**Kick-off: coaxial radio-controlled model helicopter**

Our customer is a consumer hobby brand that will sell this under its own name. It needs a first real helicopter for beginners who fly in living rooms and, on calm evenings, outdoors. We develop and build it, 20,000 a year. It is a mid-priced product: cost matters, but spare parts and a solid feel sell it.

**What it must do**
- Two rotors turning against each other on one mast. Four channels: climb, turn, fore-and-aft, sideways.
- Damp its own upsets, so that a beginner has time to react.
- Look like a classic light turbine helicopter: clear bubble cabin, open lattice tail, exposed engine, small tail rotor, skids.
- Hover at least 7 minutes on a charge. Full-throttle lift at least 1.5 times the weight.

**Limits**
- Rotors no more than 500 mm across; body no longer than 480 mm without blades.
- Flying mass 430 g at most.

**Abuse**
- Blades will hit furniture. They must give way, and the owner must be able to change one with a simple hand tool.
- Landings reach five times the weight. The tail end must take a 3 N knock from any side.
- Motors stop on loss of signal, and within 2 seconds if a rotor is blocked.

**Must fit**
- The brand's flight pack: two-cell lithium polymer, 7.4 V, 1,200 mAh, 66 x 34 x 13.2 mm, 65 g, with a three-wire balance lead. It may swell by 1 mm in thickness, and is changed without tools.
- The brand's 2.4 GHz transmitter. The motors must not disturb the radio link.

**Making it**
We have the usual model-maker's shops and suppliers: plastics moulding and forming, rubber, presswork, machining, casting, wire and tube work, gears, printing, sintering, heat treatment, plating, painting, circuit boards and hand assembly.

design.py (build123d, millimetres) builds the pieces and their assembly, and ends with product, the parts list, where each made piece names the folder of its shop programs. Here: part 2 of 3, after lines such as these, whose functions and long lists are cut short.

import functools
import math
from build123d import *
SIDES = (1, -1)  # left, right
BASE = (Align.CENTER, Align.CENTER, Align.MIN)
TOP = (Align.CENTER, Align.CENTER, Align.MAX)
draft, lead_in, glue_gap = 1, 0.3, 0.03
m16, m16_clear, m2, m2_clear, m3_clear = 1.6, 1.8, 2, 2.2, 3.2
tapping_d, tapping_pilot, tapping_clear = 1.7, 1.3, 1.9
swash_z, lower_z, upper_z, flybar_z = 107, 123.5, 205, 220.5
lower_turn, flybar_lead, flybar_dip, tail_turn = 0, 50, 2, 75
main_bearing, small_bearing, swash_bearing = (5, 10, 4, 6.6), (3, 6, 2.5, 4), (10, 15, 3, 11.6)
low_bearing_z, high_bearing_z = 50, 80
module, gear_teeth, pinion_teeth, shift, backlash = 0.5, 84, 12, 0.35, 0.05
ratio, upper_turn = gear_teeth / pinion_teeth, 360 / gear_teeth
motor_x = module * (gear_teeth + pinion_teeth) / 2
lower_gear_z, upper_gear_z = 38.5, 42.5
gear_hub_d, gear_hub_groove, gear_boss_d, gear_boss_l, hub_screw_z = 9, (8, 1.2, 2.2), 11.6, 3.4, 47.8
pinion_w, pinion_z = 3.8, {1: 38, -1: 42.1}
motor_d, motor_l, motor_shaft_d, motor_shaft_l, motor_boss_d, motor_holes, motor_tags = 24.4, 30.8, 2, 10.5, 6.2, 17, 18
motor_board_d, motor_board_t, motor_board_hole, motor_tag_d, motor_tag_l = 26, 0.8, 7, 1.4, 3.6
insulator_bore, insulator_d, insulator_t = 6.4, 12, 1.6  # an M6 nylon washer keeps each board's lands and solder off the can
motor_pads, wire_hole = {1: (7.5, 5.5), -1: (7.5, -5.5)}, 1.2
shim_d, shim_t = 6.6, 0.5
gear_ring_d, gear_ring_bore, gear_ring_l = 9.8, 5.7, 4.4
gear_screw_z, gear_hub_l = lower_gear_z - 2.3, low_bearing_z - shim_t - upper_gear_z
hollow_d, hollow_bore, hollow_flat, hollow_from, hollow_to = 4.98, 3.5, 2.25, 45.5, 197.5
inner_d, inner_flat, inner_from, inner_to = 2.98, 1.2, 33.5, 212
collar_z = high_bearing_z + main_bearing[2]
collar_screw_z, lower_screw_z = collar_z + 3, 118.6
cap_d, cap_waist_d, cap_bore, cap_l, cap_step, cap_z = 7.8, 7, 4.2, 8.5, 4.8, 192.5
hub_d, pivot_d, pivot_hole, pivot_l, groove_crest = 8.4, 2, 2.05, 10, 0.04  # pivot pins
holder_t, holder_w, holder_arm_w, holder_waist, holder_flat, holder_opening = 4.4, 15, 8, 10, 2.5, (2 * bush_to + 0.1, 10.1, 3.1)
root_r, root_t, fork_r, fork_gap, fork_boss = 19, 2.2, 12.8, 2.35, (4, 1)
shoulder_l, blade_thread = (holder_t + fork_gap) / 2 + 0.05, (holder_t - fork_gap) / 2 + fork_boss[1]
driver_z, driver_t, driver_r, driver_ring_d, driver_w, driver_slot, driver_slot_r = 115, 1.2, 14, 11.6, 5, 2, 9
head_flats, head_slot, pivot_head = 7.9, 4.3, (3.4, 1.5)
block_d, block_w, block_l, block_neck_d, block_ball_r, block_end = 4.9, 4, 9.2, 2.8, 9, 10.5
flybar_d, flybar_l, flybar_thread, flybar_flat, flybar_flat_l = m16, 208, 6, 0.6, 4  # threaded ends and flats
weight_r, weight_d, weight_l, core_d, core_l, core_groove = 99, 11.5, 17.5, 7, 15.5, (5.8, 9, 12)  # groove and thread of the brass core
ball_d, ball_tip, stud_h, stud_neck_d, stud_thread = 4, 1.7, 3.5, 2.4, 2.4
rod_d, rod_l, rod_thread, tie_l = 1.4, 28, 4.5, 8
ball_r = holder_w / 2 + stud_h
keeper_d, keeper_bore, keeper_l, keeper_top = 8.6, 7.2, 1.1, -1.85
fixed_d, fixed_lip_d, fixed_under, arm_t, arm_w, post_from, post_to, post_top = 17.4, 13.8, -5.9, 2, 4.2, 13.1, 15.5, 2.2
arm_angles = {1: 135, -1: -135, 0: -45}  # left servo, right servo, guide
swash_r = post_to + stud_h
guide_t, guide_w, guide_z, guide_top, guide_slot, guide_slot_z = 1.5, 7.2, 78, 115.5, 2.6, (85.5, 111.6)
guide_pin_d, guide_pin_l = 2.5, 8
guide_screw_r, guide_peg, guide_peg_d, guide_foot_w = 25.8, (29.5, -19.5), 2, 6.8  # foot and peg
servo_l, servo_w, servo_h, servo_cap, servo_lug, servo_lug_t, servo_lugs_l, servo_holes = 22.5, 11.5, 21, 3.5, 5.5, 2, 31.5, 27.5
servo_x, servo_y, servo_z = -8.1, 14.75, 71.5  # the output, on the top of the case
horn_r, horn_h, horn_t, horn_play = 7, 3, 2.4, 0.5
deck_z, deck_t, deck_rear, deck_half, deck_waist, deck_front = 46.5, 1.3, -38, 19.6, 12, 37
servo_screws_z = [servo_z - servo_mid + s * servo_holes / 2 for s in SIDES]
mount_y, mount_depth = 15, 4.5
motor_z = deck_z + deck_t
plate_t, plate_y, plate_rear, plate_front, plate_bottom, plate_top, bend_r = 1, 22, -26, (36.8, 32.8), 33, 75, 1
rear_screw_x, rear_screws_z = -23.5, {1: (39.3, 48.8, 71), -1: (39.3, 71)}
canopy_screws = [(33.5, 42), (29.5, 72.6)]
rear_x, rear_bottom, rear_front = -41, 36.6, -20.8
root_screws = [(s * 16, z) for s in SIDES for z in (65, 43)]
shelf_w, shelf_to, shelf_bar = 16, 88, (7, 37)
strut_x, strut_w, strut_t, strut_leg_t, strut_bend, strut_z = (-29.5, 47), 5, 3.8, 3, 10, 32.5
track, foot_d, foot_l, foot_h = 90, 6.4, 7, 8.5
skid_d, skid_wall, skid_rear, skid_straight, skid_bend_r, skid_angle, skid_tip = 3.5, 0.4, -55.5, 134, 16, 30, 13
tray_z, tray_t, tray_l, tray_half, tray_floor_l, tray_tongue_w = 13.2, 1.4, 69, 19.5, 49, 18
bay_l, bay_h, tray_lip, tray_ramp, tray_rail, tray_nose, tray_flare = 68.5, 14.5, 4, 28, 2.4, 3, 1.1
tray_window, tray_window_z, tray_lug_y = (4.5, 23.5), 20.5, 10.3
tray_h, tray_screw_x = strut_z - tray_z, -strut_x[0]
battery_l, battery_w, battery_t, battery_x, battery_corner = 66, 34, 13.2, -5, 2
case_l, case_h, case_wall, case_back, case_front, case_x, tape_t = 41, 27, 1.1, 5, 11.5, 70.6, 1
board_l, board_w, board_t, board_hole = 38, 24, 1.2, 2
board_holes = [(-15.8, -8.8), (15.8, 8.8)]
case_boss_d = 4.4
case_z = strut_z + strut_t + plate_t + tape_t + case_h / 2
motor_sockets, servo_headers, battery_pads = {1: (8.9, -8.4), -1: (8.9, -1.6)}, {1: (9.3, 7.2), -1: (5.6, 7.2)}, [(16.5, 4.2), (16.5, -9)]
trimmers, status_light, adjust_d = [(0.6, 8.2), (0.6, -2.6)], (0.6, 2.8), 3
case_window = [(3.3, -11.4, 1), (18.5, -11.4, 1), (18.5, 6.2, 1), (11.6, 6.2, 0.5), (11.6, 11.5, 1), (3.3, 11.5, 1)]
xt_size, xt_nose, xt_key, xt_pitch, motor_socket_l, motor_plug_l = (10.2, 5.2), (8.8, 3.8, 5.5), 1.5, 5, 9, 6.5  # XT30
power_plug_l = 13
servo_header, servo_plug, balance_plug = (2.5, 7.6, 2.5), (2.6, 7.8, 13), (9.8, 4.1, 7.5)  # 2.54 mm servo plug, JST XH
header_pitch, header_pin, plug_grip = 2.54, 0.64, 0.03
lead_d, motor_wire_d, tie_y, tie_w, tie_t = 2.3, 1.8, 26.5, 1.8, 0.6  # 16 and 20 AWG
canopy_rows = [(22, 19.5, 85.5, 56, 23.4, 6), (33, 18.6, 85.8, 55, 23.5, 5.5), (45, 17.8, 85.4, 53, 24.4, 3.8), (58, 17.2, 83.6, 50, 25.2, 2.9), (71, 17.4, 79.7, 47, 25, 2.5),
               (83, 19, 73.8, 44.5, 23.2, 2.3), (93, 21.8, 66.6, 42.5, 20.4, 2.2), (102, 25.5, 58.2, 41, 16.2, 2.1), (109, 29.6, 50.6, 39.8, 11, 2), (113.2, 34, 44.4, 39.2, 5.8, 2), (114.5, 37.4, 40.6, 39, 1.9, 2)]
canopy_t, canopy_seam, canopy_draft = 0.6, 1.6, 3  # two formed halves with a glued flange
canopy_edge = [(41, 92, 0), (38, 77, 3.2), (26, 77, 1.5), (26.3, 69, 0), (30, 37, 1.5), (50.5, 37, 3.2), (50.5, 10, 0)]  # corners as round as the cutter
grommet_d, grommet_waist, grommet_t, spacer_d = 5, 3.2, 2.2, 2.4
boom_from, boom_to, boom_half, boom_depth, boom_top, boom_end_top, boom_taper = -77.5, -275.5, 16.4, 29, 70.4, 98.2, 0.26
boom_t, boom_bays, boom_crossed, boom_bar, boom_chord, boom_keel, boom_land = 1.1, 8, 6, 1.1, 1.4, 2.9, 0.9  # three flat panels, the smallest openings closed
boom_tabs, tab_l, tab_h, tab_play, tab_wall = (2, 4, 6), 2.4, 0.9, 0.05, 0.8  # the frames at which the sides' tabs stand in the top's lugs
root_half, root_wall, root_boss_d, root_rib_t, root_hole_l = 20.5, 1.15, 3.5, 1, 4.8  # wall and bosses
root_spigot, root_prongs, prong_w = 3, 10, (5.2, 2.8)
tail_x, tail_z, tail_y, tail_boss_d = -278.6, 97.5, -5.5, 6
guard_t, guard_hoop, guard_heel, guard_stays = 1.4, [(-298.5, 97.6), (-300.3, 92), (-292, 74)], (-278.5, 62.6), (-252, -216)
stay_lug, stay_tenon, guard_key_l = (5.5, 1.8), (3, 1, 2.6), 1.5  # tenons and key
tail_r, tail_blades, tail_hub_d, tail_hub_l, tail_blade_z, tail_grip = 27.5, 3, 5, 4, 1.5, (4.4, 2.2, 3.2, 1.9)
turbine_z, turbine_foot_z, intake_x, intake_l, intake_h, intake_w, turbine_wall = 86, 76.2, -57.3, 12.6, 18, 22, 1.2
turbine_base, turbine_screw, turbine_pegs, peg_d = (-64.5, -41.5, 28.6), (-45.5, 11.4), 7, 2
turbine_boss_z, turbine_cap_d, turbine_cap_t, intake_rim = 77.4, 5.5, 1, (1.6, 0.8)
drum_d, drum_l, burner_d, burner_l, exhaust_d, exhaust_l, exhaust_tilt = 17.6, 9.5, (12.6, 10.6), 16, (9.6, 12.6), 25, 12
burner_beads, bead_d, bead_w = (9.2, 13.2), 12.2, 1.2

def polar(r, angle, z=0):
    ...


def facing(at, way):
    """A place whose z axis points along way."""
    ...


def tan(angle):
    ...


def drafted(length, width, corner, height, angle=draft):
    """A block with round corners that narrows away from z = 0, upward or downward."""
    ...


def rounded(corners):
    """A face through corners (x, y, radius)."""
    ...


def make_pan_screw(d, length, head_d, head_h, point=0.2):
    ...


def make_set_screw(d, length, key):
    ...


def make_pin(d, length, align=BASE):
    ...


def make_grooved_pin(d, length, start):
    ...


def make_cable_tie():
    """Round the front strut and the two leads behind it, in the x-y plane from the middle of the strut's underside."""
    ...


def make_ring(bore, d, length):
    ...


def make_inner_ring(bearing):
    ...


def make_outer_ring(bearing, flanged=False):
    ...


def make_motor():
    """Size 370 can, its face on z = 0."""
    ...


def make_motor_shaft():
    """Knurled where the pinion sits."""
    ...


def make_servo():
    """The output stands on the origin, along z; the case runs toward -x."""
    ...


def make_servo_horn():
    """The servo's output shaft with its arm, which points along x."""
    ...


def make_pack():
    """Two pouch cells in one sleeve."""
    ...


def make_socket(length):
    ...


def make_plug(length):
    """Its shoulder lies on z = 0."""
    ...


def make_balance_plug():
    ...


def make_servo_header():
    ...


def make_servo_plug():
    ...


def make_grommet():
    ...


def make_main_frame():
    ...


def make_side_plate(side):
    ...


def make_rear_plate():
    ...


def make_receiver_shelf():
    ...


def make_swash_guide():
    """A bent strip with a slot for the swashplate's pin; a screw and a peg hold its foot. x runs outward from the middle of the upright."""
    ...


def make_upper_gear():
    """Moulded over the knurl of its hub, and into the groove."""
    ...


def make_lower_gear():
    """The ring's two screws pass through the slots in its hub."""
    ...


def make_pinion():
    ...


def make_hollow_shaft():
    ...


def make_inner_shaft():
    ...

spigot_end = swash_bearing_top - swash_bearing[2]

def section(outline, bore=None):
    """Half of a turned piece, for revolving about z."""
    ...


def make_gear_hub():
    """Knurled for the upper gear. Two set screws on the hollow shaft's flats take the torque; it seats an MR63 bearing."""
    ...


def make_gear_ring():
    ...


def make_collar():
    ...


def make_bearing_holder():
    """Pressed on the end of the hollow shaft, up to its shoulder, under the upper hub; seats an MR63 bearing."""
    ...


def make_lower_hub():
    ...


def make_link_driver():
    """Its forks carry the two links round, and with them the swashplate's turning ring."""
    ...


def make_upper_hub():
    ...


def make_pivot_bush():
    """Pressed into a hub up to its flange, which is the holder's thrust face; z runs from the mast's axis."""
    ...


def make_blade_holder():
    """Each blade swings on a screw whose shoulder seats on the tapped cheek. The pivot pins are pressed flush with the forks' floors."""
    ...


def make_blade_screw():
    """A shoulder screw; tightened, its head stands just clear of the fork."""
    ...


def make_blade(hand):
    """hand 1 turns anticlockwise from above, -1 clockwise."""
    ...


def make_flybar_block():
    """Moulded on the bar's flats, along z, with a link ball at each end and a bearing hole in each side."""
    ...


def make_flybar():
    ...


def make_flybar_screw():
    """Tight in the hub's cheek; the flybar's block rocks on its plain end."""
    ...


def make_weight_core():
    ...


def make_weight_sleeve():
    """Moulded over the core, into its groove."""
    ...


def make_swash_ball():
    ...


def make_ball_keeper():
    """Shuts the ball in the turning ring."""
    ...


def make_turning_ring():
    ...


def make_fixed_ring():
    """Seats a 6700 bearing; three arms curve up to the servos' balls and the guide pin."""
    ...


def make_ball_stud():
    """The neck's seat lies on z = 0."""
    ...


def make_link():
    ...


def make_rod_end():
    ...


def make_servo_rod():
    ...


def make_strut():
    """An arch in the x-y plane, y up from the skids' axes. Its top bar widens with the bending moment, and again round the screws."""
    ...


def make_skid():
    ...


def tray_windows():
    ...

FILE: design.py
def tray_room():
    """The section inside the tray's walls."""
    inner, lean = tray_half - tray_t, tray_h * tan(draft)
    return Plane.YZ * rounded([(lean - inner, tray_t, 1.2), (inner - lean, tray_t, 1.2), (inner, tray_h, 0), (-inner, tray_h, 0)])


def tongue_top():
    """The upper face of the tongues, as x and z, from the end of the rear ramp to the front stop."""
    rear, crest = battery_x - battery_l / 2 - 0.2, tray_t + tray_lip
    front = rear + bay_l
    return [(rear - tray_t - tray_lip / tan(tray_ramp), tray_t), (rear - tray_t, crest), (rear - 0.1, crest), (rear, tray_t), (front, tray_t), (front + 0.1, crest), (front + tray_t, crest)]


def tray_corner(nose):
    """A post with the lug for its screw and a rail; at the rear, lug and rail run on as a nose, and all three lead the pack in."""
    lean, inner, knee, rail, end = tray_h * tan(draft), tray_half - tray_t, 2 * tray_t, tray_t + bay_h, tray_l / 2
    under, ramp_from = tray_h - tray_t, tray_screw_x + 2.5
    lug = [(tray_half, tray_h), (tray_lug_y, tray_h), (tray_lug_y + 0.1, rail), (tray_lug_y + tray_rail - 0.1, rail), (tray_lug_y + tray_rail, under)]
    with BuildPart() as corner:
        with BuildSketch(Plane.YZ.offset(tray_floor_l / 2)):
            Polygon((inner - 0.25, knee), (tray_half - lean * (1 - knee / tray_h), knee), *lug, (inner - 0.55, under), align=None)
        extrude(amount=end - tray_floor_l / 2)
        split(bisect_by=Plane(origin=(end, 0, tray_h), z_dir=(-1, 0, tan(3))))
        if nose:
            with BuildSketch(Plane.XY.offset(under)):
                Polygon((end - 2.4, inner - 0.55), (end, inner - 0.55), (end, inner - 0.55 + 1.25 * tray_flare), align=None)
            extrude(amount=tray_h, dir=(-tan(3), 0, -1), mode=Mode.SUBTRACT)
            with BuildSketch(Plane.YZ.offset(ramp_from)):
                Polygon(*lug, (tray_half - lean * tray_t / tray_h, under), align=None)
            extrude(amount=end + nose - ramp_from)
            with BuildSketch(Plane.XZ):
                Polygon((ramp_from, rail), (end + nose, rail), (end + nose, rail + (end + nose - ramp_from) * tan(tray_ramp - 3)), align=None)
            extrude(amount=-(inner - 0.55), mode=Mode.SUBTRACT)
    return corner.part


def make_battery_tray():
    """The pack presses the rear tongue down as it slides in, up to the stop on the front one; a thumb on the ramp lets it out.
    Rails keep it behind the lip and off the screws, with room for it to swell."""
    lean, knee, top = tray_h * tan(draft), 2 * tray_t, tongue_top()
    (tip, _), (wall, crest), (stop, _) = top[0], top[1], top[-1]
    with BuildPart() as tray:
        extrude(Plane.YZ * rounded([(lean - tray_half, 0, knee), (tray_half - lean, 0, knee), (tray_half, tray_h, 0), (-tray_half, tray_h, 0)]), amount=tray_floor_l / 2, both=True)
        extrude(tray_room(), amount=tray_l, both=True, mode=Mode.SUBTRACT)
        extrude(tray_windows(), amount=tray_half + 1, both=True, mode=Mode.SUBTRACT)
        for corner in (tray_corner(0), tray_corner(tray_nose).mirror(Plane.YZ)):
            add([corner, corner.mirror(Plane.XZ)])
        with GridLocations(2 * tray_screw_x, 2 * mount_y, 2, 2):
            Hole(m2_clear / 2)
        with BuildSketch(Plane.XZ):
            Polygon((tip, 0), (wall - 0.1, crest - tray_t - 0.05), (wall, 0), (stop + 0.1, 0), *top[::-1], align=None)
        extrude(amount=tray_tongue_w / 2, both=True)
    return tray.part


# Receiver

def make_receiver_board():
    with BuildPart() as board:
        with BuildSketch():
            RectangleRounded(board_l, board_w, 1)
            with Locations(board_holes):
                Circle(board_hole / 2, mode=Mode.SUBTRACT)
        extrude(amount=board_t)
    return board.part


def make_motor_board():
    with BuildPart() as board:
        Cylinder(motor_board_d / 2, motor_board_t, align=BASE)
        Hole(motor_board_hole / 2)
        with GridLocations(0, motor_tags, 1, 2):
            Hole(motor_tag_d / 2 + 0.1)
        with Locations(*motor_pads.values()):
            Hole(wire_hole / 2)
    return board.part


def case_room(depth, way):
    return drafted(case_l - 2 * case_wall, case_h - 2 * case_wall, 0.9, way * (depth - case_wall))


def case_shell(depth, way):
    """An open box whose rim lies on z = 0, with two bosses that grip the board."""
    start = board_t * (way > 0)
    with BuildPart() as shell:
        add(drafted(case_l, case_h, 2, way * depth))
        add(case_room(depth, way), mode=Mode.SUBTRACT)
        with Locations([facing((x, y, start), (0, 0, way)) for x, y in board_holes]):
            Cone(case_boss_d / 2 - 0.15, case_boss_d / 2, depth - start - 0.5, align=BASE)
    return shell.part


def make_case_back():
    with BuildPart() as back:
        add(case_shell(case_back, -1))
        with Locations(board_holes):
            Hole(tapping_clear / 2)
    return back.part


def make_case_front():
    with BuildPart() as front:
        add(case_shell(case_front, 1))
        with Locations([(x, y, board_t) for x, y in board_holes]):
            Cylinder(tapping_pilot / 2, 5, align=BASE, mode=Mode.SUBTRACT)
        with BuildSketch(Plane.XY.offset(case_front)):
            with Locations(*trimmers, status_light):
                Circle(adjust_d / 2)
            add(rounded(case_window))
        extrude(amount=-case_wall, mode=Mode.SUBTRACT)
    return front.part


def make_tape():
    with BuildPart() as tape:
        Box(case_l - 8, shelf_w - 2, tape_t, align=BASE)
    return tape.part


# Canopy

def bubble(inset, past, hand):
    """Half of the canopy's body on the side hand, inset from its skin, reaching past the middle plane."""
    faces, last = [], len(canopy_rows) - 1
    for k, (x, bottom, top, widest, half, fullness) in enumerate(canopy_rows):
        before, after = canopy_rows[max(k - 1, 0)], canopy_rows[min(k + 1, last)]
        steep = [inset * min(math.hypot(1, (after[i] - before[i]) / (after[0] - before[0])), 1.25) for i in (1, 2, 4)]
        x -= inset * (k / last) ** 6
        points = []
        for step in range(17):
            c, s = math.cos(math.pi * step / 16), math.sin(math.pi * step / 16)
            size = (abs(c) ** fullness + abs(s) ** fullness) ** (-1 / fullness)
            reach = (widest - bottom - steep[0] if c > 0 else top - steep[1] - widest)
            y = (half - steep[2] + past) * s * size
            points.append(Vector(x, hand * (y - past), widest - (reach - y * tan(canopy_draft)) * c * size))
        faces.append(Wire([Edge.make_spline(points, parameters=list(range(17))), Edge.make_line(points[-1], points[0])]))
    return Solid.make_loft(faces)


def canopy_rim():
    """Points of the seam's edge, from the top round the nose to the bottom."""
    line = [Vector(r[0], r[2]) for r in canopy_rows[:-1]] + [Vector(canopy_rows[-1][0], canopy_rows[-1][3])] + [Vector(r[0], r[1]) for r in canopy_rows[-2::-1]]
    ways = [(line[min(k + 1, len(line) - 1)] - line[k]).normalized() + (line[k] - line[max(k - 1, 0)]).normalized() if 0 < k < len(line) - 1 else Vector(1 if k == 0 else -1, 0) for k in range(len(line))]
    return [p + way.normalized().rotate(Axis.Z, 90) * canopy_seam for p, way in zip(line, ways)]


def canopy_scrap():
    """What is trimmed off behind the rear edge."""
    return rounded(canopy_edge[::-1] + [(0, canopy_edge[0][1], 0), (0, canopy_edge[-1][1], 0)])


def canopy_holes(hand):
    """For the grommets, and on the left for a screwdriver on each trimmer."""
    return canopy_screws + [(case_x - x, case_z + y) for x, y in trimmers if hand > 0]


def make_canopy(hand):
    with BuildPart() as canopy:
        with BuildSketch(Plane.XZ):
            with BuildLine():
                rim = Spline(canopy_rim())
                Line(rim @ 1, rim @ 0)
            make_face()
        extrude(amount=canopy_t, dir=(0, hand, 0))
        add(bubble(0, -canopy_t / 2, hand))
        add(bubble(canopy_t, 0.5, hand), mode=Mode.SUBTRACT)
        with BuildSketch(Plane.XZ):
            add(canopy_scrap())
            with Locations(canopy_holes(hand)):
                Circle(grommet_waist / 2)
        extrude(amount=40, both=True, mode=Mode.SUBTRACT)
    return canopy.part


# Tail

def boom_corners(share):
    """Left upper corner and keel of the boom's section, under its top panel, at a share of its length; x from the boom's front."""
    size, x, z = 1 - share * (1 - boom_taper), share * (boom_to - boom_from), boom_top + share * (boom_end_top - boom_top)
    return Vector(x, boom_half * size, z), Vector(x, 0, z - boom_depth * size)


def boom_side_plane(hand):
    """The outer face of a side panel, its normal pointing outward."""
    (top, keel), (_, end) = boom_corners(0), boom_corners(1)
    return Plane(origin=keel, x_dir=end - keel, z_dir=(end - keel).cross(Vector(0, hand * top.Y, top.Z) - keel) * hand)


def boom_top_plane():
    return Plane(origin=(0, 0, boom_top), x_dir=(boom_to - boom_from, 0, boom_end_top - boom_top), z_dir=(boom_end_top - boom_top, 0, boom_from - boom_to))


def window(corners):
    """The opening between three bars, or nothing if it would be too small to mould."""
    a, b, c = corners
    sides = [(b - c).length, (c - a).length, (a - b).length]
    centre, r = (a * sides[0] + b * sides[1] + c * sides[2]) / sum(sides), abs((b - a).cross(c - a).Z) / sum(sides)
    if r - boom_bar / 2 < 0.9:
        return []
    points = [centre + (p - centre) * (1 - boom_bar / 2 / r) for p in corners]
    return [rounded([(p.X, p.Y, 0.5) for p in points[::1 if (b - a).cross(c - a).Z > 0 else -1]])]


def lattice(lower, upper, crossed):
    """Openings between two rows of nodes: crossed bays first, then bays with one diagonal."""
    openings = []
    for k in range(boom_bays):
        a, b, c, d = lower[k], lower[k + 1], upper[k + 1], upper[k]
        middle = a + (c - a) * ((d - a).length / ((d - a).length + (c - b).length))
        triangles = [(a, b, middle), (b, c, middle), (c, d, middle), (d, a, middle)] if k < crossed else [(a, b, c), (a, c, d)] if crossed or k % 2 else [(a, b, d), (b, c, d)]
        openings += [face for triangle in triangles for face in window(triangle)]
    return openings


def boom_nodes(plane, hand):
    """Upper corners and keel points at the frames, in the plane's coordinates."""
    shares = [0.008] + [k / boom_bays for k in range(1, boom_bays)] + [0.99]
    pairs = [boom_corners(s) for s in shares]
    return [[plane.to_local_coords(Vector(p.X, hand * p.Y, p.Z)) for p in row] for row in zip(*pairs)]


def boom_tab(frame, hand):
    """A tab on a side's top edge: flush with the outer face, and square to the top panel on the inside."""
    top, side = boom_top_plane(), boom_side_plane(hand)
    corner = boom_corners(frame / boom_bays)[0]
    at, normal = top.to_local_coords(Vector(corner.X, hand * corner.Y, corner.Z)), top.to_local_coords(top.origin + side.z_dir)

    def skin(x, z, depth):
        return Vector(at.X + x, at.Y - (depth + normal.X * x + normal.Z * z) / normal.Y, z)

    ends = [Wire.make_polygon([skin(x, 0, 0), skin(x, tab_h, 0), skin(x, 0, boom_t) + Vector(0, 0, tab_h), skin(x, 0, boom_t)]) for x in (-tab_l / 2, tab_l / 2)]
    return Solid.make_loft(ends, ruled=True)


def keel_place(x):
    """On the keel's sharp line: x along it toward the nose, y up, z to the right."""
    start, end = boom_corners(0)[1], boom_corners(1)[1]
    return Location(Plane(origin=boom_corners((x - boom_from) / (boom_to - boom_from))[1], x_dir=start - end, z_dir=(0, -1, 0)))


def make_boom_side(hand):
    """A flat lattice under z = 0, mitred to the keel and to the top panel, with tabs for the latter and half a mortise for each stay of the guard."""
    plane = boom_side_plane(hand)
    tops, keels = boom_nodes(plane, hand)
    up, flat = Vector(0, math.copysign(1, tops[0].Y)), plane.location.inverse()
    front, end = (tops[0] - tops[1]).normalized() * 3, (tops[-1] - tops[-2]).normalized() * 1.6
    with BuildPart() as panel:
        with BuildSketch():
            corners = [keels[0] + up * boom_land + Vector(-3, 0), keels[-1] + up * boom_land + Vector(1.6, 0), tops[-1] + end, tops[0] + front]
            add(rounded([(p.X, p.Y, 0) for p in corners[::int(up.Y)]]))
            add(lattice([p + up * (boom_keel - boom_bar / 2) for p in keels], [p - up * (boom_chord - boom_bar / 2) for p in tops], boom_crossed), mode=Mode.SUBTRACT)
            with Locations([((flat * keel_place(x)).position.X, up.Y * boom_keel) for x in guard_stays]):
                RectangleRounded(stay_lug[0], boom_keel, 1)
            with Locations([((flat * keel_place(x)).position.X, 0) for x in guard_stays]):
                Rectangle(stay_tenon[0] + 2 * tab_play, 2 * (boom_land + stay_tenon[1]), mode=Mode.SUBTRACT)
        extrude(amount=-boom_t)
        for mitre in (Plane(origin=(0, 0, 0), z_dir=(0, -hand, 0)), boom_top_plane(), Plane.YZ):
            split(bisect_by=Plane(flat * mitre.location), keep=Keep.BOTTOM)
        add([flat * boom_top_plane().location * boom_tab(frame, hand) for frame in boom_tabs])
        with Locations([flat * keel_place(x) for x in guard_stays]):
            Box(stay_tenon[0] + 2 * tab_play, 4 * boom_keel, stay_tenon[1] + 2 * glue_gap, mode=Mode.SUBTRACT)
    return panel.part


def make_boom_top():
    """A flat lattice. Its lugs take the sides' tabs, its notch the guard's key, and its pad lies on the root's spigot."""
    plane = boom_top_plane()
    left, right = boom_nodes(plane, 1)[0], boom_nodes(plane, -1)[0]
    ends = [plane.to_local_coords(boom_corners(share)[0]) for share in (0, 1)]
    inward, tabs = Vector(0, boom_chord + 0.3 - boom_bar / 2), [boom_tab(frame, hand).bounding_box() for frame in boom_tabs for hand in SIDES]
    seat = [plane.to_local_coords((x, 0, spigot_top(x) + glue_gap)) for x in (-0.3, 0.8 - root_spigot)]
    with BuildPart() as panel:
        with BuildSketch():
            Polygon((0.2, ends[0].Y), (ends[1].X, ends[1].Y), (ends[1].X, -ends[1].Y), (0.2, -ends[0].Y), align=None)
            add(lattice([p + inward for p in left], [p - inward for p in right], 0), mode=Mode.SUBTRACT)
            for tab in tabs:
                with Locations((tab.center().X, tab.center().Y)):
                    RectangleRounded(tab.size.X + 2 * tab_wall, tab.size.Y + 2 * tab_wall, tab_wall)
                    Rectangle(tab.size.X + 2 * tab_play, tab.size.Y + tab_play, mode=Mode.SUBTRACT)
            with Locations((ends[1].X, 0)):
                Rectangle(2 * guard_key_l, guard_t + 2 * tab_play, mode=Mode.SUBTRACT)
        extrude(amount=boom_t)
        with BuildSketch(Plane.XZ):
            Polygon((seat[0].X, 0), *[(p.X, p.Z) for p in seat], (seat[1].X, 0), align=None)
        extrude(amount=boom_half - 3, both=True)
    return panel.part


def funnel(halves, low, high, end_x, end_half, top, keel):
    """A body that is square at the front and three-cornered at the rear."""
    tl, tr, bl, br = ((0, s * half, z) for half, z in zip(halves, (high, low)) for s in SIDES)
    left, right, under = (end_x, end_half, top), (end_x, -end_half, top), (keel[0], 0, keel[1])
    faces = [(tl, tr, br, bl), (left, under, right), (tl, left, right, tr), (bl, br, under), (tl, under, left), (tl, bl, under), (tr, right, under), (tr, under, br)]
    return Solid(Shell([Face(Wire.make_polygon(f)) for f in faces])).fix()


def root_body(inset):
    """The boom root, x from its front face."""
    end, keel, top = boom_from - rear_x, boom_top - boom_depth - 0.3, boom_top + boom_t + 0.2
    return funnel((root_half - 1.7 * inset, root_half - 1.1 * inset), rear_bottom + inset, plate_top - inset, end + inset, boom_half + 0.8 - 1.75 * inset, top - inset, (end + 2 * inset, keel + 2.9 * inset))


def spigot_top(x):
    return boom_top - 0.3 + x * tan(1)


def spigot_corners(inset, x):
    """The three corners, as y and z, of the spigot that the boom is cemented to; x from the boom's front."""
    top, keel = boom_corners(x / (boom_to - boom_from))
    slope = top.Y / (top.Z - keel.Z)
    low, high = keel.Z + (boom_t + inset) * math.hypot(1, 1 / slope) * 1.01, spigot_top(x) - inset
    return [Vector(0, low), Vector(slope * (high - low), high), Vector(-slope * (high - low), high)]


def spigot(inset, start):
    return [Plane.YZ.offset(boom_from - rear_x + x) * rounded([(p.X, p.Y, 0.8) for p in spigot_corners(inset, x)]) for x in (start, -root_prongs)]


def prong_gaps():
    """What is left out of the spigot's walls, so that only three prongs run on behind the boom's chords."""
    faces = []
    for x, width in zip((-root_spigot, -root_prongs), prong_w):
        corners, points = spigot_corners(0, x), []
        for a, b in zip(corners, corners[1:] + corners[:1]):
            along = (b - a).normalized()
            out = along.rotate(Axis.Z, -90) * 0.5
            points += [a + along * width + out, b - along * width + out]
        faces.append(Plane.YZ.offset(boom_from - rear_x + x) * Face(Wire.make_polygon(points)))
    return faces


roof_slope = math.degrees(math.atan2(plate_top - boom_top - boom_t - 0.2, rear_x - boom_from))


def roof_z(x):
    return plate_top - (rear_x - x) * tan(roof_slope)


def make_boom_root():
    """A funnel with short cored bosses: four on webs inside, for the rear plate, and two on its roof, for the turbine."""
    with BuildPart() as root:
        add(root_body(0))
        add(root_body(root_wall), mode=Mode.SUBTRACT)
        with BuildPart():
            for y, z in root_screws:
                with Locations(facing((0, y, z), (-1, 0, 0))):
                    Cone(root_boss_d / 2, root_boss_d / 2 + 0.2, 2 * root_hole_l + 2, align=BASE)
                with Locations((0, math.copysign(root_half, y), z)):
                    Box(root_hole_l, 2 * (root_half - abs(y)), root_rib_t, align=(Align.MAX, Align.CENTER, Align.CENTER))
            add(root_body(root_wall / 2), mode=Mode.INTERSECT)
        with BuildPart():
            loft(spigot(0.05, 0.5))
            loft(prong_gaps(), mode=Mode.SUBTRACT)
        loft(spigot(root_wall, 3 * root_wall), mode=Mode.SUBTRACT)
        with Locations([facing((0, y, z), (1, 0, 0)) for y, z in root_screws]):
            Hole(tapping_pilot / 2, root_hole_l)
        with Locations([(turbine_screw[0] - rear_x, s * turbine_screw[1], turbine_boss_z) for s in SIDES]):
            Cylinder(root_boss_d / 2, turbine_boss_z - roof_z(turbine_screw[0]) + root_wall / 2, align=TOP)
            Hole(tapping_pilot / 2, root_hole_l)
    return root.part


def make_tail_guard():
    """Hoop, stays and the boss of the tail rotor, in the x-y plane from the rotor's axis. The stays end in lugs, whose tenons stand in the keel."""
    def at(x, z):
        return Vector(x - tail_x, z - tail_z)

    def roof(x):
        return at(x, boom_corners((x - boom_from) / (boom_to - boom_from))[0].Z)

    flat = (Pos(tail_x - boom_from, 0, tail_z) * Rot(90, 0, 0)).inverse()
    lugs, along = [flat * keel_place(x) * Pos(0, boom_land * 0.8) for x in guard_stays], (roof(boom_from) - roof(boom_to)).normalized()
    with BuildPart() as guard:
        with BuildSketch():
            heel, crown = at(*guard_heel), at(*guard_hoop[0])
            with BuildLine(mode=Mode.PRIVATE) as hoop:
                Spline(crown, *[at(*p) for p in guard_hoop[1:]], heel, tangents=[(-1, -0.5), (1, -0.6)])
            sides = [[hoop.line @ (k / 12) + (hoop.line % (k / 12)).rotate(Axis.Z, 90 * s) * guard_t / 2 for k in range(13)] for s in SIDES]
            with BuildLine():
                Spline(sides[0])
                Line(sides[0][-1], sides[1][-1])
                Spline(sides[1][::-1])
                Line(sides[1][0], sides[0][0])
            make_face()
            for start, end in [(Vector(-1, -2.4), crown)] + [(heel, point(lug, 0, -stay_lug[1] / 2 - 0.1)) for lug in lugs]:
                with Locations((start + end) / 2):
                    SlotCenterToCenter((end - start).length, guard_t + 0.1, rotation=math.degrees(math.atan2((end - start).Y, (end - start).X)))
            Polygon(roof(tail_x + 1) - Vector(0, 3), roof(boom_to + 18) - Vector(0, 2.4), roof(boom_to + 18), roof(tail_x + 1), align=None)
            key, rise = roof(boom_to) + along * (guard_key_l - tab_play), along.rotate(Axis.Z, 90) * boom_t
            Polygon(roof(tail_x + 1), key, key + rise, roof(tail_x + 1) + rise, align=None)
            with Locations(heel):
                Circle(guard_t)
        extrude(amount=guard_t / 2, both=True)
        with Locations(lugs):
            Box(*stay_lug, guard_t + 0.6, align=(Align.CENTER, Align.MAX, Align.CENTER))
            Box(stay_tenon[0], stay_tenon[2], stay_tenon[1], align=(Align.CENTER, Align.MIN, Align.CENTER))
        for length in (-tail_y, tail_y):
            with BuildSketch():
                Circle(tail_boss_d / 2 - 0.4)
            extrude(amount=length, taper=3)
        with Locations((0, 0, -tail_y)):
            Hole(tapping_pilot / 2, 7)
    return guard.part


def make_tail_rotor():
    """Three wedge-section blades with their dummy grips on a hub, whose inner face lies on z = 0."""
    with BuildPart() as rotor:
        Cone(tail_hub_d / 2, tail_hub_d / 2 - 0.4, tail_hub_l, align=BASE)
        for k in range(tail_blades):
            for start, end in (((2, 1, 1.2, 1.2), (7.5, 2.7, 1.5, 0.9)), ((7.5, 2.7, 1.5, 0.9), (tail_r, 1.9, 1.3, 0.9))):
                for r, half, lead, trail in (start, end):
                    with BuildSketch(Plane(origin=polar(r, 360 * k / tail_blades, tail_blade_z), x_dir=polar(1, 360 * k / tail_blades + 90), z_dir=polar(1, 360 * k / tail_blades))):
                        Polygon((-half, 0), (half, 0), (half, lead), (-half, trail), align=None)
                loft(ruled=True)
        with Locations((0, 0, tail_blade_z)), PolarLocations(tail_grip[0], tail_blades):
            Box(*tail_grip[1:], align=BASE)
        Cylinder(tail_hub_d / 2, tail_blade_z, align=BASE)
        Hole(tapping_clear / 2)
    return rotor.part


def make_turbine_base():
    """A wedge that levels the turbine on the boom root, with a cap over each of the root's bosses; its top lies on z = 0."""
    rear, front, width = turbine_base
    screws, boss = [(turbine_screw[0] - intake_x, s * turbine_screw[1]) for s in SIDES], turbine_boss_z - turbine_foot_z
    with BuildPart() as base:
        with BuildSketch():
            with Locations(((rear + front) / 2 - intake_x, 0)):
                RectangleRounded(front - rear, width, 2.5)
            with GridLocations(turbine_pegs, 0, 2, 1):
                Circle(peg_d / 2 + 0.03, mode=Mode.SUBTRACT)
        extrude(amount=-4)
        split(bisect_by=Plane(origin=(0, 0, roof_z(intake_x) - turbine_foot_z), z_dir=(-tan(roof_slope), 0, 1)))
        with Locations(screws):
            Cone(turbine_cap_d / 2, turbine_cap_d / 2 - 0.1, boss + turbine_cap_t, align=BASE)
            Hole(tapping_clear / 2)
            with Locations((0, 0, boss + tab_play)):
                Cylinder(root_boss_d / 2 + 0.1, 5, align=TOP, mode=Mode.SUBTRACT)
    return base.part


def make_turbine_intake():
    """A box with a deep mouth in a raised rim on each side, in the x-y plane from the turbine's axis; tongues carry drum and burner."""
    low = turbine_foot_z - turbine_z
    with BuildPart() as intake:
        for way in SIDES:
            with BuildSketch():
                with Locations((0, low + (intake_h + intake_rim[1]) / 2)):
                    RectangleRounded(intake_l, intake_h + intake_rim[1], 1.8)
            extrude(amount=way * intake_w / 2, taper=0.6)
            with BuildSketch(Plane.XY.offset(way * turbine_wall / 2)):
                with Locations((0, low + intake_h / 2)):
                    RectangleRounded(intake_l - 2 * turbine_wall - 0.4, intake_h - 2 * turbine_wall - 0.4, 0.6)
            extrude(amount=way * intake_w / 2, taper=-0.6, mode=Mode.SUBTRACT)
        with Locations((0, low + intake_h, 0)):
            Box(intake_l, 2, intake_w - 2 * intake_rim[0], align=(Align.CENTER, Align.MIN, Align.CENTER), mode=Mode.SUBTRACT)
        with BuildSketch():
            for s, d in ((1, drum_d), (-1, burner_d[0])):
                with Locations((s * (intake_l / 2 + 1), 0)):
                    Rectangle(3, d - 2 * turbine_wall - 0.4)
        extrude(amount=turbine_wall / 2, both=True)
        with Locations([facing((s * turbine_pegs / 2, low + 0.5, 0), (0, -1, 0)) for s in SIDES]):
            Cylinder(peg_d / 2, 2.1, align=BASE)
    return intake.part


def drum_room():
    r = drum_d / 2
    return Solid.revolve(section([(r - turbine_wall, 0), (r - turbine_wall - 0.15, drum_l - 3.7), (r - 2.6, drum_l - 3.4), (r - 2.8, drum_l - turbine_wall)]), 360, Axis.Z)


def make_turbine_drum():
    """The dummy gearbox ahead of the intake, its rim on z = 0."""
    r = drum_d / 2
    with BuildPart() as drum:
        revolve(section([(r, 0), (r - 0.15, drum_l - 2.5), (r - 1.3, drum_l - 2.3), (r - 1.5, drum_l - 0.6), (r - 2.4, drum_l)]), Axis.Z)
        with PolarLocations(r, 5, start_angle=0, angular_range=225):
            add(drafted(1.8, 2.2, 0.6, drum_l - 3.5))
        add(drum_room(), mode=Mode.SUBTRACT)
    return drum.part


def burner_end():
    """The face on which the exhaust stands, tilted up."""
    return Plane(origin=(0, 0, burner_l), x_dir=(0, -1, 0), z_dir=(tan(exhaust_tilt), 0, 1))


def burner_room():
    cone = Solid.make_cone(burner_d[0] / 2 - turbine_wall, burner_d[1] / 2 - turbine_wall - 0.1, burner_l)
    return cone.split(burner_end().offset(-turbine_wall), Keep.BOTTOM)


def make_turbine_burner():
    """The stepped cone behind the intake, with two beads; its rim is on z = 0, and x is up."""
    big, small = burner_d[0] / 2, burner_d[1] / 2
    with BuildPart() as burner:
        revolve(section([(big, 0), (big - 0.1, 6), (big - 0.35, 6.1), (small + 0.3, 11.5), (small + 0.05, 11.6), (small - 0.05, burner_l + 2)]), Axis.Z)
        for z in burner_beads:
            revolve(section([(small - 0.1, z - bead_w), (bead_d / 2, z - bead_w / 3), (bead_d / 2, z + bead_w / 3), (small - 0.1, z + bead_w)]), Axis.Z)
        split(bisect_by=burner_end(), keep=Keep.BOTTOM)
        add(burner_room(), mode=Mode.SUBTRACT)
        with Locations(burner_end().offset(-0.6)):
            Cone(exhaust_d[0] / 2 - turbine_wall + 0.28, exhaust_d[0] / 2 - turbine_wall - 0.28, 2, align=BASE)
    return burner.part


def make_turbine_exhaust():
    small, big = exhaust_d[0] / 2, exhaust_d[1] / 2
    with BuildPart() as exhaust:
        revolve(section([(small, 0), (big, exhaust_l - 0.5), (big - 0.4, exhaust_l)], [(small - turbine_wall + 0.15, 0), (big - 1, exhaust_l)]), Axis.Z)
    return exhaust.part


# Places of the moving pieces

lower_rotor, upper_rotor = Rot(0, 0, lower_turn), Rot(0, 0, upper_turn)


def flybar_place(dip):
    return upper_rotor * Pos(0, 0, flybar_z) * Rot(0, 0, flybar_lead) * Rot(0, dip, 0)


def upper_holder_place(rock):
    return upper_rotor * Pos(0, 0, upper_z) * Rot(rock, 0, 0)


def point(place, x=0, y=0, z=0):
    return (place * Pos(x, y, z)).position


def direction(place, x=0, y=0, z=0):
    return point(place, x, y, z) - place.position


def tie_balls(dip, rock):
    """The two balls that the flybar's link joins."""
    return point(flybar_place(dip), -block_ball_r), point(upper_holder_place(rock), 0, -ball_r)


def upper_rock(dip):
    """How far the flybar's link rocks the upper holder."""
    def span(d, r):
        a, b = tie_balls(d, r)
        return (a - b).length

    rock = 0
    for _ in range(20):
        rock -= (span(dip, rock) - span(0, 0)) / math.radians(ball_r)
    return rock


def rod_end_place(ball, other, stud_axis):
    along = (other - ball).normalized()
    return Location(Plane(origin=ball, x_dir=along, z_dir=stud_axis - along * stud_axis.dot(along)))


if __name__ == "__main__":
    flybar, upper_holder, lower_holder = flybar_place(flybar_dip), upper_holder_place(upper_rock(flybar_dip)), lower_rotor * Pos(0, 0, lower_z)
    swash, along_bar = Pos(0, 0, swash_z), flybar * Rot(0, 90, 0)
    blade_places = [holder * Rot(0, 0, turn) * Pos(root_r, 0, 0) for holder in (lower_holder, upper_holder) for turn in (0, 180)]
    screw_sides = (1, 1, -1, -1)  # the lower holder lies upside down, so that its screws go in from above
    weights = [flybar * Rot(0, 0, turn) * Pos(weight_r, 0, 0) * Rot(0, 90, 0) for turn in (0, 180)]
    tie_top, tie_foot = tie_balls(flybar_dip, upper_rock(flybar_dip))
    horn_balls = {s: Vector(servo_x - horn_h - stud_h, s * (servo_y + horn_r), servo_z) for s in SIDES}
    swash_balls = {s: polar(swash_r, angle, swash_z) for s, angle in arm_angles.items()}
    outward = {s: polar(1, angle) for s, angle in arm_angles.items()}
    motors = {s: Pos(s * motor_x, 0, motor_z) for s in SIDES}
    pinion_turn = {1: 180 + 180 / pinion_teeth - ratio * upper_turn, -1: 180 / pinion_teeth - ratio * lower_turn}
    receiver = Location(Plane(origin=(case_x, (case_back - case_front) / 2, case_z), x_dir=(-1, 0, 0), z_dir=(0, 1, 0)))
    upright = Rot(90, 0, 0)
    burner = Location(Plane(origin=(intake_x - intake_l / 2, 0, turbine_z), x_dir=(0, 0, 1), z_dir=(-1, 0, 0)))

    def radial(rotor, z, r, side):
        return rotor * facing((0, side * r, z), (0, side, 0))

    screw_16x5, screw_16x6 = (make_pan_screw(m16, n, 3.2, 1.3) for n in (5, 6))
    screw_2x5, screw_2x8 = (make_pan_screw(m2, n, 4, 1.6) for n in (5, 8))
    screw_3x4 = make_pan_screw(3, 4, 5.6, 2.4)
    tapping_5, tapping_10 = (make_pan_screw(tapping_d, n, 3.2, 1.4, 1.3) for n in (5, 10))
    set_16x2, set_2x3 = make_set_screw(m16, 2, 0.7), make_set_screw(m2, 3, 0.9)
    main_outer, small_outer = make_outer_ring(main_bearing, True), make_outer_ring(small_bearing)
    main_inner, small_inner, swash_inner = (make_inner_ring(b) for b in (main_bearing, small_bearing, swash_bearing))
    motor, motor_shaft, motor_board, pinion, servo, horn = make_motor(), make_motor_shaft(), make_motor_board(), make_pinion(), make_servo(), make_servo_horn()
    holder, pivot, stud, link, rod_end, rod = make_blade_holder(), make_grooved_pin(pivot_d, pivot_l, pivot_l / 2), make_ball_stud(), make_link(), make_rod_end(), make_servo_rod()
    lower_blade, upper_blade, core, sleeve = make_blade(-1), make_blade(1), make_weight_core(), make_weight_sleeve()
    socket, plug, header, lead_plug = make_socket(motor_socket_l), make_plug(motor_plug_l), make_servo_header(), make_servo_plug()
    power = Location(Plane(origin=(60, 34, 23), x_dir=(0, 1, 0), z_dir=(1, 0, -0.4)))
    balance = Location(Plane(origin=(41, 25, 15), x_dir=(1, 0, 0), z_dir=(0, 1, -0.2)))
    strut, skid, grommet = make_strut(), make_skid(), make_grommet()
    insulator, spacer = make_ring(insulator_bore, insulator_d, insulator_t), make_ring(m16_clear, spacer_d, grommet_t)
    bush, blade_screw, flybar_screw = make_pivot_bush(), make_blade_screw(), make_flybar_screw()

    assembly = Compound(children=[
        Pos(0, 0, deck_z) * make_main_frame(),  # Main frame-1
        *[place * main_outer for place in (Pos(0, 0, low_bearing_z), Pos(0, 0, collar_z) * Rot(180, 0, 0))],  # Main bearing outer
        *[Pos(0, 0, z) * main_inner for z in (low_bearing_z, high_bearing_z)],  # Main bearing inner
        *[motors[s] * motor for s in SIDES],  # Motor
        *[motors[s] * motor_shaft for s in SIDES],  # Motor shaft
        *[motors[s] * Pos(0, 0, motor_l) * insulator for s in SIDES],  # Insulator
        *[motors[s] * Pos(0, 0, motor_l + insulator_t) * motor_board for s in SIDES],  # Motor board
        *[Pos(s * motor_x, 0, pinion_z[s]) * Rot(0, 0, pinion_turn[s]) * pinion for s in SIDES],  # Pinion

        *[facing((s * motor_x, t * motor_holes / 2, deck_z), (0, 0, -1)) * screw_3x4 for s in SIDES for t in SIDES],  # Motor screw
        *[Location(Plane(origin=(servo_x, s * servo_y, servo_z), x_dir=(0, 0, 1), z_dir=(-1, 0, 0))) * servo for s in SIDES],  # Servo
        *[Location(Plane(origin=(servo_x, s * servo_y, servo_z), x_dir=(0, s, 0), z_dir=(-1, 0, 0))) * horn for s in SIDES],  # Servo horn
        *[facing((servo_x + servo_lug, s * servo_y, z), (-1, 0, 0)) * screw_2x5 for s in SIDES for z in servo_screws_z],  # Servo screw
        lower_rotor * Pos(0, 0, hollow_from) * make_hollow_shaft(),  # Hollow shaft-1
        lower_rotor * Pos(0, 0, upper_gear_z) * make_upper_gear(),  # Upper gear-1
        lower_rotor * Pos(0, 0, upper_gear_z) * make_gear_hub(),  # Gear hub-1
        Pos(0, 0, low_bearing_z - shim_t) * make_ring(main_bearing[0], shim_d, shim_t),  # Shim-1
        lower_rotor * Pos(0, 0, collar_z) * make_collar(),  # Collar-1
        Pos(0, 0, cap_z) * make_bearing_holder(),  # Bearing holder-1
        *[Pos(0, 0, z) * small_outer for z in (upper_gear_z, cap_z + cap_l - small_bearing[2])],  # Small bearing outer
        *[Pos(0, 0, z) * small_inner for z in (upper_gear_z, cap_z + cap_l - small_bearing[2])],  # Small bearing inner
        upper_rotor * Pos(0, 0, inner_from) * make_inner_shaft(),  # Inner shaft-1
        upper_rotor * Pos(0, 0, lower_gear_z) * make_lower_gear(),  # Lower gear-1
        upper_rotor * Pos(0, 0, lower_gear_z - gear_ring_l) * make_gear_ring(),  # Gear ring-1
        *[radial(upper_rotor, z, inner_flat + 3, s) * set_2x3 for z in (gear_screw_z, upper_z) for s in SIDES],  # Shaft screw
        *[radial(lower_rotor, z, hollow_flat + 2, s) * set_16x2 for z, s in ((collar_screw_z, 1), (lower_screw_z, 1), (lower_screw_z, -1), (hub_screw_z, 1), (hub_screw_z, -1))],  # Set screw
        swash * make_swash_ball(),  # Swash ball-1
        swash * lower_rotor * make_turning_ring(),  # Turning ring-1
        swash * Pos(0, 0, keeper_top - keeper_l) * make_ball_keeper(),  # Ball keeper-1
        swash * make_fixed_ring(),  # Fixed ring-1
        swash * Pos(0, 0, spigot_end) * make_outer_ring(swash_bearing),  # Swash bearing outer-1
        swash * Pos(0, 0, spigot_end) * swash_inner,  # Swash bearing inner-1
        Rot(0, 0, arm_angles[0]) * Pos(swash_r, 0, guide_z) * make_swash_guide(),  # Swash guide-1
        facing(polar(post_from, arm_angles[0], swash_z), outward[0]) * make_grooved_pin(guide_pin_d, guide_pin_l, 0),  # Guide pin-1
        Pos(polar(guide_screw_r, arm_angles[0], guide_z + guide_t)) * screw_2x5,  # Guide screw-1
        lower_holder * make_lower_hub(),  # Lower hub-1
        lower_rotor * Pos(0, 0, driver_z) * make_link_driver(),  # Link driver-1
        upper_rotor * Pos(0, 0, upper_z) * make_upper_hub(),  # Upper hub-1
        *[place * holder for place in (lower_holder * Rot(180, 0, 0), upper_holder)],  # Blade holder
        *[place * facing((s * (fork_r - pivot_l), 0, 0), (s, 0, 0)) * pivot for place in (lower_holder, upper_holder) for s in SIDES],  # Pivot pin
        *[place * facing((0, 0, 0), (s, 0, 0)) * bush for place in (lower_holder, upper_holder) for s in SIDES],  # Pivot bush
        *[place * lower_blade for place in blade_places[:2]],  # Lower blade
        *[place * upper_blade for place in blade_places[2:]],  # Upper blade
        *[place * facing((0, 0, s * (shoulder_l - fork_gap / 2)), (0, 0, s)) * blade_screw for place, s in zip(blade_places, screw_sides)],  # Blade screw
        *[facing(horn_balls[s] + Vector(stud_h, 0, 0), (-1, 0, 0)) * stud for s in SIDES],  # Ball stud
        *[facing(polar(post_to, arm_angles[s], swash_z), outward[s]) * stud for s in SIDES],  # Ball stud
        *[facing(polar(holder_w / 2, lower_turn + a, swash_z), polar(1, lower_turn + a)) * stud for a in (90, -90, 0, 180)],  # Ball stud
        *[radial(place, 0, holder_w / 2, s) * stud for place, s in ((lower_holder, 1), (lower_holder, -1), (upper_holder, -1))],  # Ball stud
        *[lower_rotor * Location(Plane(origin=(0, s * ball_r, swash_z), x_dir=(0, 0, 1), z_dir=(0, s, 0))) * link for s in SIDES],  # Link
        *[rod_end_place(horn_balls[s], swash_balls[s], Vector(-1, 0, 0)) * rod_end for s in SIDES],  # Rod end
        *[rod_end_place(swash_balls[s], horn_balls[s], outward[s]) * rod_end for s in SIDES],  # Rod end
        rod_end_place(tie_top, tie_foot, direction(flybar, -1)) * rod_end,  # Rod end-5
        rod_end_place(tie_foot, tie_top, direction(upper_holder, 0, -1)) * rod_end,  # Rod end-6
        *[facing((horn_balls[s] + swash_balls[s]) / 2, swash_balls[s] - horn_balls[s]) * rod for s in SIDES],  # Servo rod
        facing((tie_top + tie_foot) / 2, tie_top - tie_foot) * Pos(0, 0, tie_l / 2) * make_pin(m16, tie_l, TOP),  # Tie rod-1
        along_bar * make_flybar_block(),  # Flybar block-1
        along_bar * make_flybar(),  # Flybar-1
        *[radial(flybar, 0, head_flats / 2, s) * flybar_screw for s in SIDES],  # Flybar screw
        *[place * core for place in weights],  # Weight core
        *[place * sleeve for place in weights],  # Weight sleeve
        Pos(0, plate_y, 0) * upright * make_side_plate(1),  # Left plate-1
        Pos(0, plate_t - plate_y, 0) * upright * make_side_plate(-1),  # Right plate-1
        Pos(rear_x, 0, rear_bottom) * make_rear_plate(),  # Rear plate-1
        *[facing((rear_screw_x, s * plate_y, z), (0, s, 0)) * screw_16x5 for s in SIDES for z in rear_screws_z[s]],  # Plate screw
        *[Pos(x, 0, foot_d / 2) * Rot(0, 0, 90) * upright * strut for x in strut_x],  # Strut
        *[Pos(skid_rear, s * track / 2, foot_d / 2) * skid for s in SIDES],  # Skid
        Pos(0, 0, tray_z) * make_battery_tray(),  # Battery tray-1
        *[facing((x, s * mount_y, z), (0, 0, -1)) * screw_2x8 for x, z in zip(strut_x, (strut_z - tray_t, strut_z)) for s in SIDES],  # Strut screw
        *[facing((tray_screw_x, s * mount_y, strut_z - tray_t), (0, 0, -1)) * screw_2x5 for s in SIDES],  # Tray screw
        Pos(battery_x, 0, tray_z + tray_t) * make_pack(),  # Battery-1
        balance * make_balance_plug(),  # Balance plug-1
        Pos(strut_x[1], 0, strut_z + strut_t) * make_receiver_shelf(),  # Receiver shelf-1
        Pos(case_x, 0, strut_z + strut_t + plate_t) * make_tape(),  # Foam tape-1
        receiver * make_case_back(),  # Case back-1
        receiver * make_case_front(),  # Case front-1
        receiver * make_receiver_board(),  # Receiver board-1
        *[receiver * facing((x, y, -case_back), (0, 0, -1)) * tapping_10 for x, y in board_holes],  # Case screw
        *[receiver * Pos(*motor_sockets[s], board_t) * socket for s in SIDES],  # Motor socket
        *[receiver * Pos(*motor_sockets[s], board_t + motor_socket_l) * plug for s in SIDES],  # Motor plug
        *[receiver * Pos(*servo_headers[s], board_t) * header for s in SIDES],  # Servo header
        *[receiver * Pos(*servo_headers[s], board_t + servo_header[2]) * lead_plug for s in SIDES],  # Servo plug
        power * make_socket(power_plug_l),  # Power socket-1
        power * Pos(0, 0, power_plug_l) * make_plug(power_plug_l),  # Power plug-1
        Pos(strut_x[1], tie_y, strut_z) * upright * make_cable_tie(),  # Cable tie-1
        make_canopy(1),  # Left canopy-1
        make_canopy(-1),  # Right canopy-1
        *[facing((x, s * plate_y, z), (0, s, 0)) * grommet for s in SIDES for x, z in canopy_screws],  # Grommet
        *[facing((x, s * plate_y, z), (0, s, 0)) * spacer for s in SIDES for x, z in canopy_screws],  # Spacer
        *[facing((x, s * (plate_y + grommet_t), z), (0, s, 0)) * screw_16x6 for s in SIDES for x, z in canopy_screws],  # Canopy screw
        Pos(rear_x, 0, 0) * make_boom_root(),  # Boom root-1
        *[facing((rear_x + plate_t, y, z), (1, 0, 0)) * tapping_5 for y, z in root_screws],  # Root screw
        Pos(boom_from, 0, 0) * boom_side_plane(1).location * make_boom_side(1),  # Left boom side-1
        Pos(boom_from, 0, 0) * boom_side_plane(-1).location * make_boom_side(-1),  # Right boom side-1
        Pos(boom_from, 0, 0) * boom_top_plane().location * make_boom_top(),  # Boom top-1
        Pos(tail_x, 0, tail_z) * upright * make_tail_guard(),  # Tail guard-1
        Pos(tail_x, tail_y - 0.1, tail_z) * upright * Rot(0, 0, tail_turn) * make_tail_rotor(),  # Tail rotor-1
        facing((tail_x, tail_y - tail_hub_l - 0.2, tail_z), (0, -1, 0)) * tapping_10,  # Tail screw-1
        Pos(intake_x, 0, turbine_foot_z) * make_turbine_base(),  # Turbine base-1
        *[Pos(turbine_screw[0], s * turbine_screw[1], turbine_boss_z + turbine_cap_t) * tapping_5 for s in SIDES],  # Turbine screw
        Pos(intake_x, 0, turbine_z) * upright * make_turbine_intake(),  # Turbine intake-1
        Location(Plane(origin=(intake_x + intake_l / 2, 0, turbine_z), x_dir=(0, -1, 0), z_dir=(1, 0, 0))) * Rot(0, 0, 180) * make_turbine_drum(),  # Turbine drum-1
        burner * make_turbine_burner(),  # Turbine burner-1
        burner * Location(burner_end()) * make_turbine_exhaust(),  # Turbine exhaust-1
    ])

    def copies(name, *numbers):
        return [f"{name}-{n}" for n in numbers or (1,)]

    def made(name, material, finish, **more):
        return {name: {"folder": name.lower().replace(" ", "_"), "material": material, "finish": finish, **more}}

    def bought(names, what, **more):
        return {name: {"bought": what, **more} for name in names}

    def bearing(name, what, *grams):
        return {f"{name} bearing {ring}": {"bought": what, "finish": "steel", "material": "bearing steel 100Cr6", "grams": g} for ring, g in zip(("outer", "inner"), grams)}

    def thread(d, pitch, start, end, male=False):
        return {"male": male, "d": d, "pitch": pitch, "from": list(start), "to": list(end)}

    def hinge(name, on, moves, at, axis, span=None, **more):
        return {"name": name, "type": "hinge", "on": on, "moves": moves, "at": list(at), "axis": list(axis), **({"range": span} if span else {}), **more}

    def ball(name, on, moves, at, axis, **more):
        return {"name": name, "type": "ball", "on": on, "moves": moves, "at": list(at), "axis": list(axis), **more}

    def put(names, way, travel, **more):
        return {"put": [names] if isinstance(names, str) else names, "from": list(way), "travel": travel, **more}

    def group(name, first, *steps):
        return {"group": name, "steps": [{"put": [first] if isinstance(first, str) else first}, *steps]}

    UP, DOWN, FRONT, REAR, LEFT, RIGHT = (0, 0, 1), (0, 0, -1), (1, 0, 0), (-1, 0, 0), (0, 1, 0), (0, -1, 0)
    ALU, SHEET, BRASS, POM, ABS = "aluminium 6061-T6", "aluminium 5052-H32", "brass C360", "acetal (POM)", "ABS"
    STEEL = "bolt steel 23MnB4"
    WHITE, BLACK, BLADE = "#e4e4e2 plastic", "black plastic", "#4a4c50 plastic"
    SILVER, DARK, RED, BLUE = "aluminium", "#1c1c1e anodised aluminium", "#c8203c anodised aluminium", "#1558b0 anodised aluminium"
    blades = ["Lower blade-1", "Lower blade-2", "Upper blade-1", "Upper blade-2"]
    side_names, motor_names = {1: "left", -1: "right"}, {1: "front", -1: "rear"}
    number = {1: 1, -1: 2}

    def cable(d, colour, *through):
        return {"d": d, "finish": f"{colour} plastic", "through": [["frame", list(at), list(way)] for at, way in through]}

    def motor_wire(s, pole):
        """From a motor's board, over the frame, down into its plug; the rear motor's pair is crossed, so that it turns the other way."""
        top = motor_z + motor_l + insulator_t + motor_board_t
        pad = (s * motor_x + motor_pads[s * pole][0], motor_pads[s * pole][1], top)
        end = point(receiver, motor_sockets[s][0] + pole * xt_pitch / 2, motor_sockets[s][1], board_t + motor_socket_l + motor_plug_l)
        lane = s * pole + (1 if s > 0 else 5)
        over = [((-4, lane + 4, top + 5), FRONT), ((22, lane + 4, top + 4.5), FRONT)] if s < 0 else []
        return cable(motor_wire_d, "#e8a8b0" if pole > 0 else "white", (pad, UP), *over, ((40, lane, top + 1.6), (1, 0, -0.7)), ((46, lane + 9, 68), (0.2, 0.3, -1)),
                     ((end.X - 5, 19.5 + s - pole / 2, end.Z + 5), (0.6, 0.1, -0.8)), (end, RIGHT))

    def servo_lead(s, core):
        """Ground, 5 V and pulse lie side by side."""
        end = point(receiver, servo_headers[s][0], servo_headers[s][1] + header_pitch * core, board_t + servo_header[2] + servo_plug[2])
        z = servo_z - servo_l + 9 + core
        across = [((42, -3, z + 1), (0.2, 1, 0.1))] if s < 0 else []
        return cable(0.9, ("#c0281e", "white", "black")[core], ((servo_x + servo_h, s * servo_y, z + 1.5 * core), FRONT), ((31, s * 14.2, z), FRONT), *across, ((end.X - 7, 20.5 - s, z + 3 - s), FRONT), (end, RIGHT))

    def power_leads(pole):
        """From the receiver out of its window, down between the deck's arms, through the tie and under the strut; from the pack under the canopy, and back into the plug."""
        colour, pad = "#c0281e" if pole > 0 else "black", point(receiver, *battery_pads[pole < 0], board_t)
        ends = [point(power, pole * xt_pitch / 2, 0, z) for z in (0, 2 * power_plug_l)]
        way, apart = direction(power, 0, 0, 1), pole * lead_d / 2
        tied = Vector(strut_x[1] - (strut_w + lead_d) / 2, tie_y, strut_z + strut_t / 2 - apart)
        inside = {1: [((55, 7, 55.5), (-0.3, 1, -0.1)), ((44, 13, 52.5), (-1, -0.4, -0.6)), ((37, 9, 40.5), (-0.2, 0.3, -1)), ((40, 17.5, 33.5), (0.6, 1, -0.1))],
                  -1: [((55, 6.5, 42.5), (-0.3, 1, -0.2)), ((48, 11, 40.5), (-1, -0.1, -0.1)), ((41, 19, 36.5), (0.3, 1, -0.4))]}
        outside = {1: [((44, 33, 30.5), (0.5, 1, -0.9))], -1: [((42, 32, 34), (-0.4, 1, -0.7)), ((53, 34.5, 23.5), (1, -1, 0.3))]}
        lane = Vector(ends[1].X, 15 - apart, ends[1].Z)
        bight = (lane + ends[1]) / 2 + way * (lane - ends[1]).length / 2
        return [cable(lead_d, colour, (pad, (0.3, 1, 0)), *inside[pole], (tied, LEFT), *outside[pole], (ends[0], way)),
                cable(lead_d, colour, ((battery_x + battery_l / 2, 10 - apart, 24), FRONT), ((52, lane.Y, 16), (1, 0, -0.1)), (lane, way), (bight, LEFT), (ends[1], -way))]

    def balance_lead(core):
        """The pack's minus, the tap between its cells, and its plus."""
        return cable(0.9, ("white", "#c0281e", "black")[core], ((battery_x + battery_l / 2, 13 - core, 19), FRONT), (point(balance, header_pitch * core), direction(balance, 0, 0, 1)))

    bar, bar_across = direction(flybar, 1), direction(flybar, 0, 1)
    product = {
        "name": "Coaxial model helicopter",
        "yearly": 20000,
        "pieces": {
            **made("Main frame", "aluminium A380", "black paint"),
            **made("Left plate", SHEET, "#e0e0de paint"), **made("Right plate", SHEET, "#e0e0de paint"), **made("Rear plate", SHEET, "#dcdcdc paint"),
            **made("Receiver shelf", SHEET, SILVER), **made("Swash guide", SHEET, SILVER), **made("Link driver", SHEET, SILVER),
            **made("Hollow shaft", "stainless steel 420", "stainless steel"), **made("Inner shaft", "hardened shaft steel", "steel"),
            **made("Upper gear", POM, BLACK), **made("Lower gear", POM, BLACK), **made("Pinion", BRASS, "brass"), **made("Gear hub", BRASS, "brass"),
            **made("Gear ring", ALU, SILVER), **made("Collar", ALU, DARK), **made("Bearing holder", ALU, BLUE),
            **made("Lower hub", ALU, SILVER), **made("Upper hub", ALU, BLUE), **made("Blade holder", ALU, SILVER), **made("Pivot bush", "phosphor bronze", "bronze"),
            **made("Blade screw", STEEL, "nickel", threads=[thread(m16, 0.35, (0, 0, -shoulder_l), (0, 0, -shoulder_l - blade_thread), True)]),
            **made("Flybar screw", STEEL, "nickel", threads=[thread(m2, 0.4, (0, 0, 0), (0, 0, (head_slot - head_flats) / 2), True)]),
            **made("Lower blade", "PA6", BLADE), **made("Upper blade", "PA6", BLADE),
            **made("Flybar block", "PA6", BLACK),
            **made("Flybar", "stainless spring steel 301", "stainless steel", threads=[thread(m16, 0.35, (0, 0, s * (flybar_l / 2 - flybar_thread)), (0, 0, s * flybar_l / 2), True) for s in SIDES]),
            **made("Weight core", BRASS, "brass", threads=[thread(m16, 0.35, (0, 0, 0), (0, 0, flybar_thread))]), **made("Weight sleeve", ABS, BLACK),
            **made("Swash ball", BRASS, "brass"), **made("Ball keeper", BRASS, "brass"), **made("Turning ring", ALU, RED), **made("Fixed ring", ALU, RED),
            **made("Ball stud", STEEL, "nickel", threads=[thread(m16, 0.35, (0, 0, 0), (0, 0, -stud_thread), True)]),
            **made("Link", POM, BLACK, flexible=True), **made("Rod end", POM, BLACK, flexible=True),  # only the eyes spring, over their balls; the shanks are stiff
            **made("Servo rod", "stainless steel 304", "stainless steel"),
            **made("Strut", "PA6", WHITE), **made("Skid", SHEET, SILVER), **made("Battery tray", "PA6", WHITE),
            **made("Case back", "PC", "clear"), **made("Case front", "PC", "clear"),
            **made("Receiver board", "FR4", "green"), **made("Motor board", "FR4", "green"),
            **made("Left canopy", "PETG", "clear"), **made("Right canopy", "PETG", "clear"),
            **made("Boom root", ABS, WHITE), **made("Left boom side", ABS, WHITE), **made("Right boom side", ABS, WHITE), **made("Boom top", ABS, WHITE),
            **made("Tail guard", ABS, WHITE), **made("Tail rotor", ABS, "chrome"),
            **made("Turbine base", ABS, BLACK), **made("Turbine intake", ABS, "#c8c8c4 plastic", inside="black paint"),
            **made("Turbine drum", ABS, BLACK), **made("Turbine burner", ABS, "brass"), **made("Turbine exhaust", ABS, BLACK),
            **bought(["Motor"], "brushed motor 370, 7.4 V 25 W", finish="zinc steel", material="steel", grams=43,
                     threads=[thread(3, 0.5, (0, s * motor_holes / 2, 0), (0, s * motor_holes / 2, 3.5)) for s in SIDES]),
            **bought(["Motor shaft"], "brushed motor 370, 7.4 V 25 W", finish="steel", material="steel", grams=1.1),
            **bought(["Servo"], "micro servo 8 g with tapped aluminium horn, 5 V, 0.12 N m", finish=BLACK, material=ABS, grams=7.5),
            **bought(["Servo horn"], "micro servo 8 g with tapped aluminium horn, 5 V, 0.12 N m", finish=DARK, material=ALU, grams=0.6, threads=[thread(m16, 0.35, (horn_r, 0, horn_h), (horn_r, 0, horn_h - horn_t))]),
            # A flight pack has no cut-out of its own: the receiver has the fuse and stops the motors, and the charger watches each cell through the balance lead.
            **bought(["Battery"], "lithium polymer flight battery 7.4 V 1200 mAh 20C with balance lead", finish="#c4c4c0 plastic", material="PET", grams=65),
            **bought(["Balance plug"], "JST XH plug, 3 pins", finish="white plastic", material="PA6", grams=0.3),
